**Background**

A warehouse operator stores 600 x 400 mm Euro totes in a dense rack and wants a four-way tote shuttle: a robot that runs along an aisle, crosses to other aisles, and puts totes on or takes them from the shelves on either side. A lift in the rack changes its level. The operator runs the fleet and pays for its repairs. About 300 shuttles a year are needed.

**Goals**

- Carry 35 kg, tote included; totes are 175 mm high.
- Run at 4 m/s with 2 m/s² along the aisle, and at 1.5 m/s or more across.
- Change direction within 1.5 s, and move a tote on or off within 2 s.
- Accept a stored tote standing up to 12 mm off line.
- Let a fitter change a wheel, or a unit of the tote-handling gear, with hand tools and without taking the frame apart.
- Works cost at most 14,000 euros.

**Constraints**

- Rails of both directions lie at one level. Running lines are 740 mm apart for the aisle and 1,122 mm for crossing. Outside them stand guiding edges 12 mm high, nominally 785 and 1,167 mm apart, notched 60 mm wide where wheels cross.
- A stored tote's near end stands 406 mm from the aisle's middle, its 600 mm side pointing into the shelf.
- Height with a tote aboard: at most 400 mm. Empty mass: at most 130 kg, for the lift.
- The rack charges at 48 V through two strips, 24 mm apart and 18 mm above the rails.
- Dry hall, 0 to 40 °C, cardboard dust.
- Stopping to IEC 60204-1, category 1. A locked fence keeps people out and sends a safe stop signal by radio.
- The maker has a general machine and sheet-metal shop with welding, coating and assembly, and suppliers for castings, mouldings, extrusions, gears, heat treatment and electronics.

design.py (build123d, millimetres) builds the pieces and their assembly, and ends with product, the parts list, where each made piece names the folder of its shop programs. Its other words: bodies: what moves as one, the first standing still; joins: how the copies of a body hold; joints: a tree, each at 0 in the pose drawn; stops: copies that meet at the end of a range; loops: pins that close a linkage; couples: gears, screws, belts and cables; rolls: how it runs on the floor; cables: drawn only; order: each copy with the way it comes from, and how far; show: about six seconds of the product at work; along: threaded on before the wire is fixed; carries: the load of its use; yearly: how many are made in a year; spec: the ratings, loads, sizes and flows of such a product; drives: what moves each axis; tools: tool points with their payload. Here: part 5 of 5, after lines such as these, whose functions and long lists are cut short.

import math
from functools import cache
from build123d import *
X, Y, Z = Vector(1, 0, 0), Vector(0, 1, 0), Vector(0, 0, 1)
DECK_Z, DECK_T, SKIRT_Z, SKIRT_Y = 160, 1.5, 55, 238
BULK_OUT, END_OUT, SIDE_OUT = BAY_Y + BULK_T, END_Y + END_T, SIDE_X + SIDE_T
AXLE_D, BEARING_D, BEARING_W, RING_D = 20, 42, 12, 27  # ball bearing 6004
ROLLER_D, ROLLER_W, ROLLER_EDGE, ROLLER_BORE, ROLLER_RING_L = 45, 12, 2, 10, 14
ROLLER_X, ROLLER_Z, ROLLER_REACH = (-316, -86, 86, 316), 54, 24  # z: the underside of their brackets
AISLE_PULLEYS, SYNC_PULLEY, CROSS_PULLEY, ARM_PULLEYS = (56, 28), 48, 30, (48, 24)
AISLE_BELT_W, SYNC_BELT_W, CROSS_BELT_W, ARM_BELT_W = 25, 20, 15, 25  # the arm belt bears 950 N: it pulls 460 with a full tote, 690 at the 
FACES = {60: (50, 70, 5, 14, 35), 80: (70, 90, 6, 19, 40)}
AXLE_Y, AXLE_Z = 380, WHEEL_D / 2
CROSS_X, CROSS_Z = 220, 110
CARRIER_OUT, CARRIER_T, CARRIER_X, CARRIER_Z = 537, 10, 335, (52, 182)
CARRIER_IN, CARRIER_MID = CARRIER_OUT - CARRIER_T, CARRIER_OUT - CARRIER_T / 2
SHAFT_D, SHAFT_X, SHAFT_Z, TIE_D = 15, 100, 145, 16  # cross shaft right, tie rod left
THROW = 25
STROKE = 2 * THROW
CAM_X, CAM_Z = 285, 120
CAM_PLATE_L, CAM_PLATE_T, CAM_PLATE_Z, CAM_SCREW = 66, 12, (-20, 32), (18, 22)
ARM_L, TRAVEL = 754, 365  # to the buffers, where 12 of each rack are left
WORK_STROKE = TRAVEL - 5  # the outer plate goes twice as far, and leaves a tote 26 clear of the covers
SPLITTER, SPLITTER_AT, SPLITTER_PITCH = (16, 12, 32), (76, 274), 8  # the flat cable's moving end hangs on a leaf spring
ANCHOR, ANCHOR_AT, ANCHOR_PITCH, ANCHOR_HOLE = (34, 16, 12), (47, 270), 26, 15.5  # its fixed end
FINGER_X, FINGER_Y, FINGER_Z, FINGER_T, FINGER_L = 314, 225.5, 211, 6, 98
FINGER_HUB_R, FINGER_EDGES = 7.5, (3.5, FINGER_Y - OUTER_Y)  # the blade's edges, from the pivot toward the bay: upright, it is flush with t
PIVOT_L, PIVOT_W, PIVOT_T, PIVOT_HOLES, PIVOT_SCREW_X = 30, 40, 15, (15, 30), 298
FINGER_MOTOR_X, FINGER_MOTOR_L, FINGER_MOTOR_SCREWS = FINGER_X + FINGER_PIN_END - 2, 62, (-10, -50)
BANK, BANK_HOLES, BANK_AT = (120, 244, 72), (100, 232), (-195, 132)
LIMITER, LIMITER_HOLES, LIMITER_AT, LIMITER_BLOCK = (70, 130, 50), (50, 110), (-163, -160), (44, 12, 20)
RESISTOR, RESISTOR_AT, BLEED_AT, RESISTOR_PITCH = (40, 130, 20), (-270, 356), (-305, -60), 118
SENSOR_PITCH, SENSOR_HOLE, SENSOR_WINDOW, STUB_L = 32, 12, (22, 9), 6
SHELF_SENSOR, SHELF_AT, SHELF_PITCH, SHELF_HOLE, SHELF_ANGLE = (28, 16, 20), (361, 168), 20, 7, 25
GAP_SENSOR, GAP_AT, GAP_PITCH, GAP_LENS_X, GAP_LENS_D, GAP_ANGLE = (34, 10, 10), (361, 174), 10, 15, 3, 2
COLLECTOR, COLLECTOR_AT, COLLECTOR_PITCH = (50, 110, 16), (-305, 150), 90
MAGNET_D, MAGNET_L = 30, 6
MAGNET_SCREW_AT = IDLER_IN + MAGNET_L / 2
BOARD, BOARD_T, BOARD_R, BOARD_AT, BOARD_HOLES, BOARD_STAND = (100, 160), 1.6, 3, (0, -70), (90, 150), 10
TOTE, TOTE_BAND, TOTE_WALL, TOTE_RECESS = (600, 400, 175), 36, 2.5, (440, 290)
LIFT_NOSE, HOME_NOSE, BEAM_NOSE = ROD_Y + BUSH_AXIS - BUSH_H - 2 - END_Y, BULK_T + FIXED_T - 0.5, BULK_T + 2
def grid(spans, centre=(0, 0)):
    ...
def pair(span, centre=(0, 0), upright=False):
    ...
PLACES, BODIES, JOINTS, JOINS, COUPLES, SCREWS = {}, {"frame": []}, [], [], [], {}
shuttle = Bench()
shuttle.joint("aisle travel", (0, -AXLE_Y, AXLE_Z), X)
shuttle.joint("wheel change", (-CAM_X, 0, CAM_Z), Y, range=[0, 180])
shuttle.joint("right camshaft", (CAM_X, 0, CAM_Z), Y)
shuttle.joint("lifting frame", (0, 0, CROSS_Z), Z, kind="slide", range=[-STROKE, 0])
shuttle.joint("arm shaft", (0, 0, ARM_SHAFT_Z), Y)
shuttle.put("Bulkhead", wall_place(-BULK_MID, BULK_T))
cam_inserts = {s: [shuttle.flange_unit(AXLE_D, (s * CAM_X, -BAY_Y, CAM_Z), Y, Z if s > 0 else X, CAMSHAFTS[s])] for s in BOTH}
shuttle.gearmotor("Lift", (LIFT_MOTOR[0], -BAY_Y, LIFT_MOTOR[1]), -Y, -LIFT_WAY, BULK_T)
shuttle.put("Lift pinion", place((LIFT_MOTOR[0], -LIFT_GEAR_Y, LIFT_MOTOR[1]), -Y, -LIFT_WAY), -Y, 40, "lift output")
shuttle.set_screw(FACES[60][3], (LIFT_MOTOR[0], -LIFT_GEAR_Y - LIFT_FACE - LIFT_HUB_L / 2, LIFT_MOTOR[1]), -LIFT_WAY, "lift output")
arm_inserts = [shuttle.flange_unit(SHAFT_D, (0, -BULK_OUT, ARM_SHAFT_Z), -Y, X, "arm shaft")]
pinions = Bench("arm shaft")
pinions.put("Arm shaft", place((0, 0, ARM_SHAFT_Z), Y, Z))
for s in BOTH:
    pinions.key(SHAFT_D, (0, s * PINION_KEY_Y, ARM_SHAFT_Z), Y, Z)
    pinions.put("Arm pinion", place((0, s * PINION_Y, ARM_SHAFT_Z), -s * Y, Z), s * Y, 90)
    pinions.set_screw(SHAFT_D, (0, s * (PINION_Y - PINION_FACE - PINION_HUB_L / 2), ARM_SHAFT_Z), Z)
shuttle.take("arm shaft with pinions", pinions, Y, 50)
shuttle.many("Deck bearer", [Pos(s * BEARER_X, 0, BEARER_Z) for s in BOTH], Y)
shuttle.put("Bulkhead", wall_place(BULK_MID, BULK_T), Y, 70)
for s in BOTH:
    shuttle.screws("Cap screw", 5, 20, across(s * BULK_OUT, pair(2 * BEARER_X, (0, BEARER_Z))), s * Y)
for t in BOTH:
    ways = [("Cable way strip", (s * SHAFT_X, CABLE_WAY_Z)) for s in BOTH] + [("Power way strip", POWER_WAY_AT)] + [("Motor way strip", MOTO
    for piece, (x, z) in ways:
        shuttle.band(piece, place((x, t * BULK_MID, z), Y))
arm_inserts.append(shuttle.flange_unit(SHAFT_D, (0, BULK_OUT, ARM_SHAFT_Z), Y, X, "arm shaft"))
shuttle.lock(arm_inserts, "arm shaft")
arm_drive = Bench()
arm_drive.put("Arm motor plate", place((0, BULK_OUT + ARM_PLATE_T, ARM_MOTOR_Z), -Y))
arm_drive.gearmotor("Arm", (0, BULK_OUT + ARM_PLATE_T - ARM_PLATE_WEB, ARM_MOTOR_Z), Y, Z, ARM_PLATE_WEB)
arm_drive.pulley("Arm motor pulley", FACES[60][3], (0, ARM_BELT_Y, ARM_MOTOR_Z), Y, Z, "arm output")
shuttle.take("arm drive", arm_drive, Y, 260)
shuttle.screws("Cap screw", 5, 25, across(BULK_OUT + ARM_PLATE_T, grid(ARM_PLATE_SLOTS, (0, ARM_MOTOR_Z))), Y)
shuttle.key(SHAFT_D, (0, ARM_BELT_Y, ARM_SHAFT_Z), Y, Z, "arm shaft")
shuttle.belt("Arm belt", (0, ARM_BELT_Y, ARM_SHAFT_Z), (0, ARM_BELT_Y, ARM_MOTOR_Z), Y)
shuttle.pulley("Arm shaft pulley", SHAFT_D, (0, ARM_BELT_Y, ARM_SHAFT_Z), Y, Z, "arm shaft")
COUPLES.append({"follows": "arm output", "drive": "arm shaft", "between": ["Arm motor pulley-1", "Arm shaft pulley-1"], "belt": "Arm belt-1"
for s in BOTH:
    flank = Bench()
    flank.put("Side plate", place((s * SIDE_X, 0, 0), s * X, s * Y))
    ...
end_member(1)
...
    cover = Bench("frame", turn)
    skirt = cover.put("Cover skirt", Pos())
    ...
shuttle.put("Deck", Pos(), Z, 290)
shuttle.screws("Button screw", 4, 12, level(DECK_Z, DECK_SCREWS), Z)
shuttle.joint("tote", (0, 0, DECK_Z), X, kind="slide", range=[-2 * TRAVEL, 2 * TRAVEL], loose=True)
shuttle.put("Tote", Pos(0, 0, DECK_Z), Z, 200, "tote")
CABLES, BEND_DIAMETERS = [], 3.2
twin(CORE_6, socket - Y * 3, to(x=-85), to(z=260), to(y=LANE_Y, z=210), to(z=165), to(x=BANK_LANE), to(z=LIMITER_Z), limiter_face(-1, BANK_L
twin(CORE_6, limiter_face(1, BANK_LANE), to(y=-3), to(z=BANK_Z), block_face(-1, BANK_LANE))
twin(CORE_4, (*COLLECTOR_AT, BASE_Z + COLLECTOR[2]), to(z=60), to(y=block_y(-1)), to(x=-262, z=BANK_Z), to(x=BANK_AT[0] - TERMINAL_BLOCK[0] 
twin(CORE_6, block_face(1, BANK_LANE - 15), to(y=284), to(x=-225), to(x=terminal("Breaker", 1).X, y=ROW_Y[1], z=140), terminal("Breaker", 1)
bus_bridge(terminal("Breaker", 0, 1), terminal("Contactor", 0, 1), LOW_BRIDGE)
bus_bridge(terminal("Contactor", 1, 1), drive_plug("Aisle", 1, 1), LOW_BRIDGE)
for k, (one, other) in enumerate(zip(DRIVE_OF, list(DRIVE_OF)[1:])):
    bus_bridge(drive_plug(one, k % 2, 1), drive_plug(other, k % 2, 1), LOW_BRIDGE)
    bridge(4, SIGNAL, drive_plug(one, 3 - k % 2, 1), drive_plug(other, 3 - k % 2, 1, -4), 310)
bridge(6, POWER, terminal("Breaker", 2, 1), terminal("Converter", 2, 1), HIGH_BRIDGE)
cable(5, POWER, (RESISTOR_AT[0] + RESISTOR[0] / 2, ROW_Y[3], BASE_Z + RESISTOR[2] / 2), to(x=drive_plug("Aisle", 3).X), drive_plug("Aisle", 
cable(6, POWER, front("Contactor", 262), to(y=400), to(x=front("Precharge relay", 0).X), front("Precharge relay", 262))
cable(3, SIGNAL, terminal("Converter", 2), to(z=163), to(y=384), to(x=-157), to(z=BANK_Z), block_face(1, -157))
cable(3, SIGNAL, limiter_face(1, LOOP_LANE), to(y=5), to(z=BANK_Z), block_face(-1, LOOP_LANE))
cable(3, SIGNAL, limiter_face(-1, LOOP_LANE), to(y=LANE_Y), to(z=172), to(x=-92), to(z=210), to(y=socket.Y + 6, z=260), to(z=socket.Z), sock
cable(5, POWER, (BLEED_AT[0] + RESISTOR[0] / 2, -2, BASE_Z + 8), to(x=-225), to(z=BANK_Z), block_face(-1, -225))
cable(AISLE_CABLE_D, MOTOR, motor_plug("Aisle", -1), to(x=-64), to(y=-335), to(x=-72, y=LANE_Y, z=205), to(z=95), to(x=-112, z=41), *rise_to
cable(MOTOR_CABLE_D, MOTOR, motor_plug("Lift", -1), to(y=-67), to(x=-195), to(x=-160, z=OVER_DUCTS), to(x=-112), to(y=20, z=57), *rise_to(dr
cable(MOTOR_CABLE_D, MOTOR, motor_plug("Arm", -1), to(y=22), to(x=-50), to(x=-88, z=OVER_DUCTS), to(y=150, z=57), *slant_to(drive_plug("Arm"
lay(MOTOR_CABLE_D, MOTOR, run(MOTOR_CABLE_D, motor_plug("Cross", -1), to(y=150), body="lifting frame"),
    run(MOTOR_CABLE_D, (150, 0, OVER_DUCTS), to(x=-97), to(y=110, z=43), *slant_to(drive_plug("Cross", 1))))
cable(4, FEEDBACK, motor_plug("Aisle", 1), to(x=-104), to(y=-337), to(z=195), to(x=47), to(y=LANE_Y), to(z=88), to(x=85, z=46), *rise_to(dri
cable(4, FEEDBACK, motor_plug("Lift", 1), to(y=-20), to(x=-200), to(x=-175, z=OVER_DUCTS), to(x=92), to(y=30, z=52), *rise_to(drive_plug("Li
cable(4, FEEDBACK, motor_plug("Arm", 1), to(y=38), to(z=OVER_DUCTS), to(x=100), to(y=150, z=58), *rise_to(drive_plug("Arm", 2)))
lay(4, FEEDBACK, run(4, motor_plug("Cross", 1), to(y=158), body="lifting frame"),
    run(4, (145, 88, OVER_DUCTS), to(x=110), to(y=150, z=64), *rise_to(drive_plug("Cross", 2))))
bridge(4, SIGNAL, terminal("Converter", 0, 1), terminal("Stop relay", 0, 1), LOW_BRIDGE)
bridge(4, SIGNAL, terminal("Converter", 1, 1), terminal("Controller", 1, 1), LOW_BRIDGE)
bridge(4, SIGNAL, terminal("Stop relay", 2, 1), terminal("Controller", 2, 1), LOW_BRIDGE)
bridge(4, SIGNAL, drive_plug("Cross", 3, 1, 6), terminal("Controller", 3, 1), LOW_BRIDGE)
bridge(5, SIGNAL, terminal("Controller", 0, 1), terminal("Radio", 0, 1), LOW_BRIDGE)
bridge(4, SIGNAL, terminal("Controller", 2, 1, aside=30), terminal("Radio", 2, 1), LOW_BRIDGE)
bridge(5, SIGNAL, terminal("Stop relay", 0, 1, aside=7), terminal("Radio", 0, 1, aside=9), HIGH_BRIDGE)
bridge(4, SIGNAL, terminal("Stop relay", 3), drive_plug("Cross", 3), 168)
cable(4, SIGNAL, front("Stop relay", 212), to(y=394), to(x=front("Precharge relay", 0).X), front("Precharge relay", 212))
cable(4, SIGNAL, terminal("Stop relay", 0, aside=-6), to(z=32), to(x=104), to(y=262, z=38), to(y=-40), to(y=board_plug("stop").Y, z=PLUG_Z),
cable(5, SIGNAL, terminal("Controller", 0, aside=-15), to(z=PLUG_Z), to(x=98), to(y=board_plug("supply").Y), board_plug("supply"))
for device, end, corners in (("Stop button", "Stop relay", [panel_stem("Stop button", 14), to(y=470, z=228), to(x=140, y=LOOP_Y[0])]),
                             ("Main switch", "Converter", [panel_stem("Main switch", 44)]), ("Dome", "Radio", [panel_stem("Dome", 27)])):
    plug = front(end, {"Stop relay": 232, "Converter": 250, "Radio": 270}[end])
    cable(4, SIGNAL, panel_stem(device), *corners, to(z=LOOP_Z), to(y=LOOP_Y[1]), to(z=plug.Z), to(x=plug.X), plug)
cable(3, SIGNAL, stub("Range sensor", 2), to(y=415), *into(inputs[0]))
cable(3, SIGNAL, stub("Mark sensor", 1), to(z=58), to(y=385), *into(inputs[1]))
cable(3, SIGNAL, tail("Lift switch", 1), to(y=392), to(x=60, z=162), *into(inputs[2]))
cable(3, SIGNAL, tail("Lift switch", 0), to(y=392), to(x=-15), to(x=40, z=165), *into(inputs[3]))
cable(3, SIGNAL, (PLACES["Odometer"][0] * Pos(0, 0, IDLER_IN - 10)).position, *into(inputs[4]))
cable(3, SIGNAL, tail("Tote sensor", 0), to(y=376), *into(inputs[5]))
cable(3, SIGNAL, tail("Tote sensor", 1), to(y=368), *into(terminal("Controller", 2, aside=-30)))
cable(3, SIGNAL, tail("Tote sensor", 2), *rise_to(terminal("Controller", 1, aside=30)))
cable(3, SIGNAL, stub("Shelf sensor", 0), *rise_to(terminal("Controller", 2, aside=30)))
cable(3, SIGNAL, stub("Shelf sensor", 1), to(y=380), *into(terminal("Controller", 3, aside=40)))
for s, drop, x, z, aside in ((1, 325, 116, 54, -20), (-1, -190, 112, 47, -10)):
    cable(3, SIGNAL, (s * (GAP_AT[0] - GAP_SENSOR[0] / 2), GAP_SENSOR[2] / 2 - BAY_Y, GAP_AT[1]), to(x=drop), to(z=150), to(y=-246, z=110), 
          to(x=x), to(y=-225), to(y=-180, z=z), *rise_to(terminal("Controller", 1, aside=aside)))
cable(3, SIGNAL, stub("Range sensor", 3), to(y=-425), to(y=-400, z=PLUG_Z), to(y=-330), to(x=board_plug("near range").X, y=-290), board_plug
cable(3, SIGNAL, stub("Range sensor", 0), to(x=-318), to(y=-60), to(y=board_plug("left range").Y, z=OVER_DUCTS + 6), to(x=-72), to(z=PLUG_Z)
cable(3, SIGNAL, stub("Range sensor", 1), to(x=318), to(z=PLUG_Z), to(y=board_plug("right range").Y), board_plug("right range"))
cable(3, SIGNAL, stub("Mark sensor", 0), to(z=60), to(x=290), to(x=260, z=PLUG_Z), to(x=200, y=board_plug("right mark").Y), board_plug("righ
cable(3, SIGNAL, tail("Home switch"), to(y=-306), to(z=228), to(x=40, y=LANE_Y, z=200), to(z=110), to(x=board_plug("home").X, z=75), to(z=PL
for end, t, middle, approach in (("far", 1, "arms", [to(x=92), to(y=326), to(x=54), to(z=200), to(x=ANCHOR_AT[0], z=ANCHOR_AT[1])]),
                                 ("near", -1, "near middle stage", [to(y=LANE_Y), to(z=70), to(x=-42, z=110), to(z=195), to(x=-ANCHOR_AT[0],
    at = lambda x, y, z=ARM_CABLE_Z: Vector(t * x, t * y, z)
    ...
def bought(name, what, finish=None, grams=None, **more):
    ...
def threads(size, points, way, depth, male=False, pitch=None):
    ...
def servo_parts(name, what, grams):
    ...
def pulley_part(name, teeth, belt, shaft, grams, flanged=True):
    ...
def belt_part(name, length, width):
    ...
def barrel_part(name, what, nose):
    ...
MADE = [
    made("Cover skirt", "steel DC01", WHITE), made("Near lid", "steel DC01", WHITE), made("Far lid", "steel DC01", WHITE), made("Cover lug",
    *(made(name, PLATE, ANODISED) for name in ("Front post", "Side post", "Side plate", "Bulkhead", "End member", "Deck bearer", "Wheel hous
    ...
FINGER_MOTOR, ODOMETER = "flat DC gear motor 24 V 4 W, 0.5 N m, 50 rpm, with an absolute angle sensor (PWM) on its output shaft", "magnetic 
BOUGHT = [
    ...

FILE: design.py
    pulley_part("Camshaft pulley", SYNC_PULLEY, SYNC_BELT_W, AXLE_D, 260), pulley_part("Cross wheel pulley", CROSS_PULLEY, CROSS_BELT_W, AXLE_D, 70, flanged=False),
    pulley_part("Cross shaft pulley", CROSS_PULLEY, CROSS_BELT_W, SHAFT_D, 80), pulley_part("Arm shaft pulley", ARM_PULLEYS[0], ARM_BELT_W, SHAFT_D, 300, flanged=False),
    pulley_part("Arm motor pulley", ARM_PULLEYS[1], ARM_BELT_W, FACES[60][3], 72),
    belt_part("Aisle belt", 500, AISLE_BELT_W), belt_part("Cross belt", 400, CROSS_BELT_W), belt_part("Arm belt", 345, ARM_BELT_W),
    bought("Camshaft belt", "open toothed belt HTD 5M-20 with steel cords, closed to 1380 by a tensioning clamp", "black rubber", 190, material="rubber CR"),
    servo_parts("Aisle", "servo motor 48 V 750 W, 2.4 N m, 3000 rpm (3600 at most), with brake, 17-bit encoder and planetary gearbox 3:1", (1300, 600, 1700, 650, 150, 600)),
    servo_parts("Cross", "servo motor 48 V 400 W, 1.27 N m, 3000 rpm, with brake, 17-bit encoder and planetary gearbox 12:1", (750, 350, 850, 320, 100, 380)),
    servo_parts("Lift", "servo motor 48 V 400 W, 1.27 N m, 3000 rpm, with brake, absolute encoder and planetary gearbox 50:1", (750, 350, 850, 320, 100, 380)),
    servo_parts("Arm", "servo motor 48 V 400 W, 1.27 N m, 3000 rpm, with brake, absolute encoder and planetary gearbox 10:1", (620, 280, 850, 320, 100, 380)),
    bought("Finger motor", FINGER_MOTOR, "black plastic", 55, threads=threads(3, [(0, -PIVOT_T / 2, z) for z in FINGER_MOTOR_SCREWS], Y, 4.5)), bought("Finger motor shaft", FINGER_MOTOR, "steel", 1.5),
    bought("Cable splitter", "moulded end of a continuous-flex flat cable 8 x 0.14 mm2, split to two keyed plugs of 5 poles", "black plastic", 12, threads=threads(3, pair(SPLITTER_PITCH), Z, 8)),
    bought("Cable anchor", "moulded end of a continuous-flex flat cable 8 x 0.14 mm2, with an M12 push-pull socket of 8 poles, A-coded", "black plastic", 16, threads=threads(3, pair(ANCHOR_PITCH), Z, 8)),
    bought("Arm plug", "M12 push-pull plug of 8 poles, A-coded, 30 V 2 A, moulded on the arm's round cable", "black plastic", 14, material="PA6"),
    bought("Odometer", ODOMETER, "black plastic", 60),
    bought("Odometer magnet", "magnetic pole ring 30 x 6 on a steel hub, bore 20 H7", "blackened steel", 16, material="steel",
           threads=threads(3, [(MAGNET_D / 2, 0, MAGNET_SCREW_AT)], -X, (MAGNET_D - AXLE_D) / 2)),
    barrel_part("Lift switch", "inductive switch M12 x 1, 24 V, 4 mm on all metals, flush", LIFT_NOSE), barrel_part("Home switch", "inductive switch M12 x 1, 24 V, 4 mm on all metals, flush, short", HOME_NOSE),
    barrel_part("Tote sensor", "photoelectric sensor M12 x 1, 24 V, narrow beam, background cut off at 450 mm", BEAM_NOSE),
    bought("Range sensor", "laser distance sensor 24 V, 8 m", "dark grey plastic", 45, threads=threads(3, pair(SENSOR_PITCH), Z, 8)),
    bought("Range target", "self-adhesive target 25 x 16 x 1, matt white", "white plastic", 1, material="PVC"),
    bought("Shelf sensor", "photoelectric sensor 24 V with angled optics, background cut off at 400 mm", "dark grey plastic", 15, threads=threads(3, pair(SHELF_PITCH), Z, 8)),
    bought("Gap sensor", "miniature laser sensor 24 V with angled optics, background cut off at 460 mm", "dark grey plastic", 10, threads=threads(3, pair(GAP_PITCH), Z, 8)),
    bought("Mark sensor", "photoelectric position sensor 24 V", "blue plastic", 40, threads=threads(3, pair(SENSOR_PITCH), Z, 8)),
    bought("Charge collector", "charging collector with two sprung copper shoes, 60 V 30 A, with blocking diode and fuse", "copper", 220, threads=threads(4, pair(COLLECTOR_PITCH, upright=True), Z, 8)),
    bought("Capacitor bank", "supercapacitor module 20 F for a 48 V bus (54 V at most), in a closed case with balancing, fuse and a changeover relay that isolates and discharges it", "#2a4a8c plastic", 1850, threads=threads(4, grid(BANK_HOLES), Z, 8)),
    bought("Charge limiter", "supercapacitor charge limiter 48 V: buck stage, 20 A constant from 0 V, with thermal cut-out and a bypass relay of 100 A", "aluminium", 600, threads=threads(4, grid(LIMITER_HOLES), Z, 8)),
    bought("Battery", "lithium-titanate battery 48 V 5 Ah, 100 A peak, with protection, isolating relay, precharge, thermistor and fuse", "dark grey paint", 4000),
    bought("Battery pad", "self-adhesive foam strip 30 x 3", "black plastic", 2, material="foam"), bought("End clamp", "end clamp for a top-hat rail, 6 wide", "grey plastic", 5),
    bought("Braking resistor", "braking resistor 2.2 ohm 100 W, aluminium case with thermal cut-out", "aluminium", 190, threads=threads(4, pair(RESISTOR_PITCH, upright=True), Z, 8)),
    bought("Bleed resistor", "discharge resistor 22 ohm 100 W, aluminium case with thermal cut-out", "aluminium", 190, threads=threads(4, pair(RESISTOR_PITCH, upright=True), Z, 8)),
    bought("Precharge relay", "precharge relay 48 V with a resistor of 22 ohm and a voltage monitor", "light grey plastic", 150),
    bought("Board spacer", "spacer M3 x 10, tapped through", "brass", 2, threads=threads(3, [(0, 0, 0)], Z, BOARD_STAND)),
    bought("Floor duct", "slotted cable duct 40 x 40", "grey plastic", 130, material="PVC"), bought("Mounting rail", "top-hat rail 35 x 7.5, EN 60715", "zinc steel", 220),
    bought("Breaker", "DC circuit breaker, 2 poles, 32 A, curve C", "light grey plastic", 230), bought("Contactor", "DC safety contactor 48 V 80 A, coil 24 V", "dark grey plastic", 380),
    bought("Servo drive", "servo drive 48 V, 20 A rated, 60 A peak, CANopen, quick-stop input, safe torque off, brake output", "black paint", 400),
    bought("Converter", "DC converter 48 V to 24 V, 5 A, with input fuse, current limit and enable input", "aluminium", 350),
    bought("Stop relay", "safety relay 24 V, two channels, with instant and delayed contacts and a safe Ethernet input (PROFIsafe)", "yellow plastic", 170),
    bought("Controller", "PLC 24 V with Ethernet and CAN", "#4a5a66 plastic", 400), bought("Radio", "WLAN client 24 V", "#2f6f5f plastic", 220),
    *(bought(name, what, finish, 60, threads=threads(22, [(0, 0, 0)], -Z, 12, male=True, pitch=1.5)) for name, what, finish in (
        ("Dome", "dome antenna 2.4 and 5 GHz, M22 stem", "white plastic"), ("Main switch", "rotary main switch 22 mm, key-locked, two poles, 60 V 3 A", "black plastic"), ("Stop button", "emergency stop button 22 mm, two NC contacts", "red plastic"))),
    bought("Panel nut", "panel nut M22 x 1.5", "black plastic", 2, threads=threads(22, [(0, 0, 0)], Z, 5, pitch=1.5)),
    bought("Tote", "Euro tote 600 x 400 x 175", "#2b8fe6 plastic", 1600, material="PP", prop=True),
]


def drive(joint, name, rated, peak, speed):
    return {"joint": joint, "by": [f"{name} stator-1", f"{name} rotor-1"], "rated": rated, "peak": peak, "speed": speed, "brake": True}


def arms_to(x, tote=None):
    return {"arms": x / 2, **({} if tote is None else {"tote": tote})}


TOTE_PLAY = FINGER_X - TOTE[0] / 2
TOUCHDOWN = int(math.degrees(math.acos(1 - (CROSS_Z - AXLE_Z) / THROW)))  # the cross wheels reach the rails
product = {
    "name": "Four-way tote shuttle",
    "yearly": 300,
    "pieces": {name: entry for part in MADE + BOUGHT for name, entry in part.items()},
    "bodies": BODIES,
    "joins": JOINS,
    "joints": JOINTS,
    "couples": COUPLES,
    "stops": STOPS,
    "loops": [{"type": "slot", "between": ["lifting frame", "track roller 1"], "at": [-CAM_X, -CARRIER_IN + CAM_PLATE_T / 2, CAM_Z + THROW], "axis": [0, 1, 0], "along": [1, 0, 0]}],
    "rolls": {"along": [0, 1, 0], "wheels": AISLE_WHEELS, "driven_by": "aisle travel"},
    # The servo drives limit the wheel change to what its gearbox and keys bear, and the arms to what their belt and fingers bear.
    "drives": [drive("aisle travel", "Aisle", 13, 39, 3060), drive("cross travel", "Cross", 14, 42, 1500), drive("wheel change", "Lift", 60, 80, 180), drive("arms", "Arm", 690, 800, 500),
               *({"joint": joint, "by": by, "rated": 0.5, "peak": 1, "speed": 300} for joint, by in FINGERS.items())],
    # Deck and shelf carry the tote; the fingers only drag it
    "tools": [{"on": "Deck-1", "at": [0, 0, DECK_Z], "payload_kg": 35}, {"on": "Finger-4", "at": [FINGER_X, FINGER_Y - sum(FINGER_EDGES) / 2, FINGER_Z + FINGER_L], "payload_kg": 0}],
    "carries": [{"on": ["Deck-1"], "newtons": 350}],

    # Supply rails
    #   48 V: battery (100 A peak), through the charge limiter, and collector (30 A) on the capacitor bank; two cores of 6 mm2 to the 32 A breaker, two of 4 mm2 through the contactor to the four drives.
    #         Aisle and cross travel, wheel change and arms never run at once, so the bus carries 20 A rated and 60 A for two seconds. The braking resistor hangs on the aisle drive.
    #         The main switch holds the relays in battery, limiter and bank. Off, it isolates both stores at their source, and the bank runs down to 5 V through the bleed resistor in 17 minutes.
    #         On, the limiter fills the bank with 20 A, in 43 s from 5 V and with 40 W of loss at most; within 0.5 V of the battery its bypass closes, and carries current either way.
    #         The precharge relay fills the drives' links through 22 ohm (2.2 A), and closes the contactor only at 90% of the bus.
    #   24 V: converter behind the breaker, 5 A, switched on by the main switch; feeds controller, stop relay, radio, brakes, sensors and interface board (1.5 A).
    #   24 V for the fingers: from the board's stop plug through two instant contacts of the stop relay, and back to the four bridges.
    #    5 V: regulator on the interface board, 0.5 A; feeds its processor, bus driver and the fingers' angle sensors.
    # Drivers and inputs
    #   aisle, lift, arm and cross motor: servo drives 1 to 4, orange cables in the left duct (2.5 mm2 for the aisle motor, 1.5 mm2 for the others)
    #   their four brakes: the brake outputs of the same drives, two more cores in the orange cables
    #   the four motor encoders: the same drives, green cables in the right duct
    #   finger motors and their absolute angle sensors: four bridges and four inputs on the interface board; for each arm a black 8-core cable with an M12 plug, the flat cable, a splitter and two leads.
    #         The arms move only while each finger reads 0 or 90 degrees.
    #   far range and mark sensors, lift switches, tote, shelf and gap sensors and odometer: the controller's inputs, grey leads. The shuttle travels only while both gap beams and both outer tote beams are clear.
    #   near, left and right range sensors, right mark sensor and home switch: the interface board's inputs, grey leads
    #   stop button: two channels to the stop relay. At once it cuts the fingers' rail and orders the drives' quick stop, which brakes on the motors into bank and resistor;
    #         2.5 s later, at rest, it drops safe torque off and the contactor, and the holding brakes fall in (stop category 1, IEC 60204-1).
    #   the rack's doors and stop buttons: a safe telegram through the radio to the stop relay's Ethernet input; if it fails for 0.2 s, the shuttle stops in the same way
    #   CAN and 24 V: controller to the drives in a chain, which passes on quick stop and safe torque off too, and to the interface board
    #   radio: Ethernet and 24 V from the controller; a coaxial cable to the dome, a passive antenna
    # The covers are open below and at the arches: the guard is the rack's fence, whose doors stay locked until the shuttle has stopped.
    "cables": CABLES,
    "order": shuttle.steps,
    "show": [
        {"move": {"aisle travel": 400}, "seconds": 1},
        {"move": dict.fromkeys(FINGERS, 90), "seconds": 0.4},
        {"move": arms_to(2 * WORK_STROKE, 2 * WORK_STROKE - TOTE_PLAY), "seconds": 1.2},
        {"move": arms_to(0, TOTE_PLAY), "seconds": 1.2},
        {"move": {"wheel change": TOUCHDOWN}, "seconds": 1},
        {"move": {"cross travel": 540}, "seconds": 1},
    ],
    "spec": {"size": [2 * (wall + ROLLER_REACH) + ROLLER_D for wall in (SIDE_OUT, CARRIER_OUT)] + [None], "grams": 100000, "volts": 48, "watts": 1800,
             "work": [{"drive": "wheel change", "by": "motor", "out": "lifting frame", "travel": STROKE, "newtons": 1400, "rated": 60000},
                      {"drive": "arms", "by": "motor", "out": "far outer stage", "travel": 2 * TRAVEL, "newtons": 200, "rated": 690}],
             "loads": [{"joint": "wheel change", "newton_metres": 30}, {"on": "Finger-4", "newtons": 200, "way": [1, 0, 0], "at": [FINGER_X, FINGER_Y - sum(FINGER_EDGES) / 2, FINGER_Z + 40]}]},
}
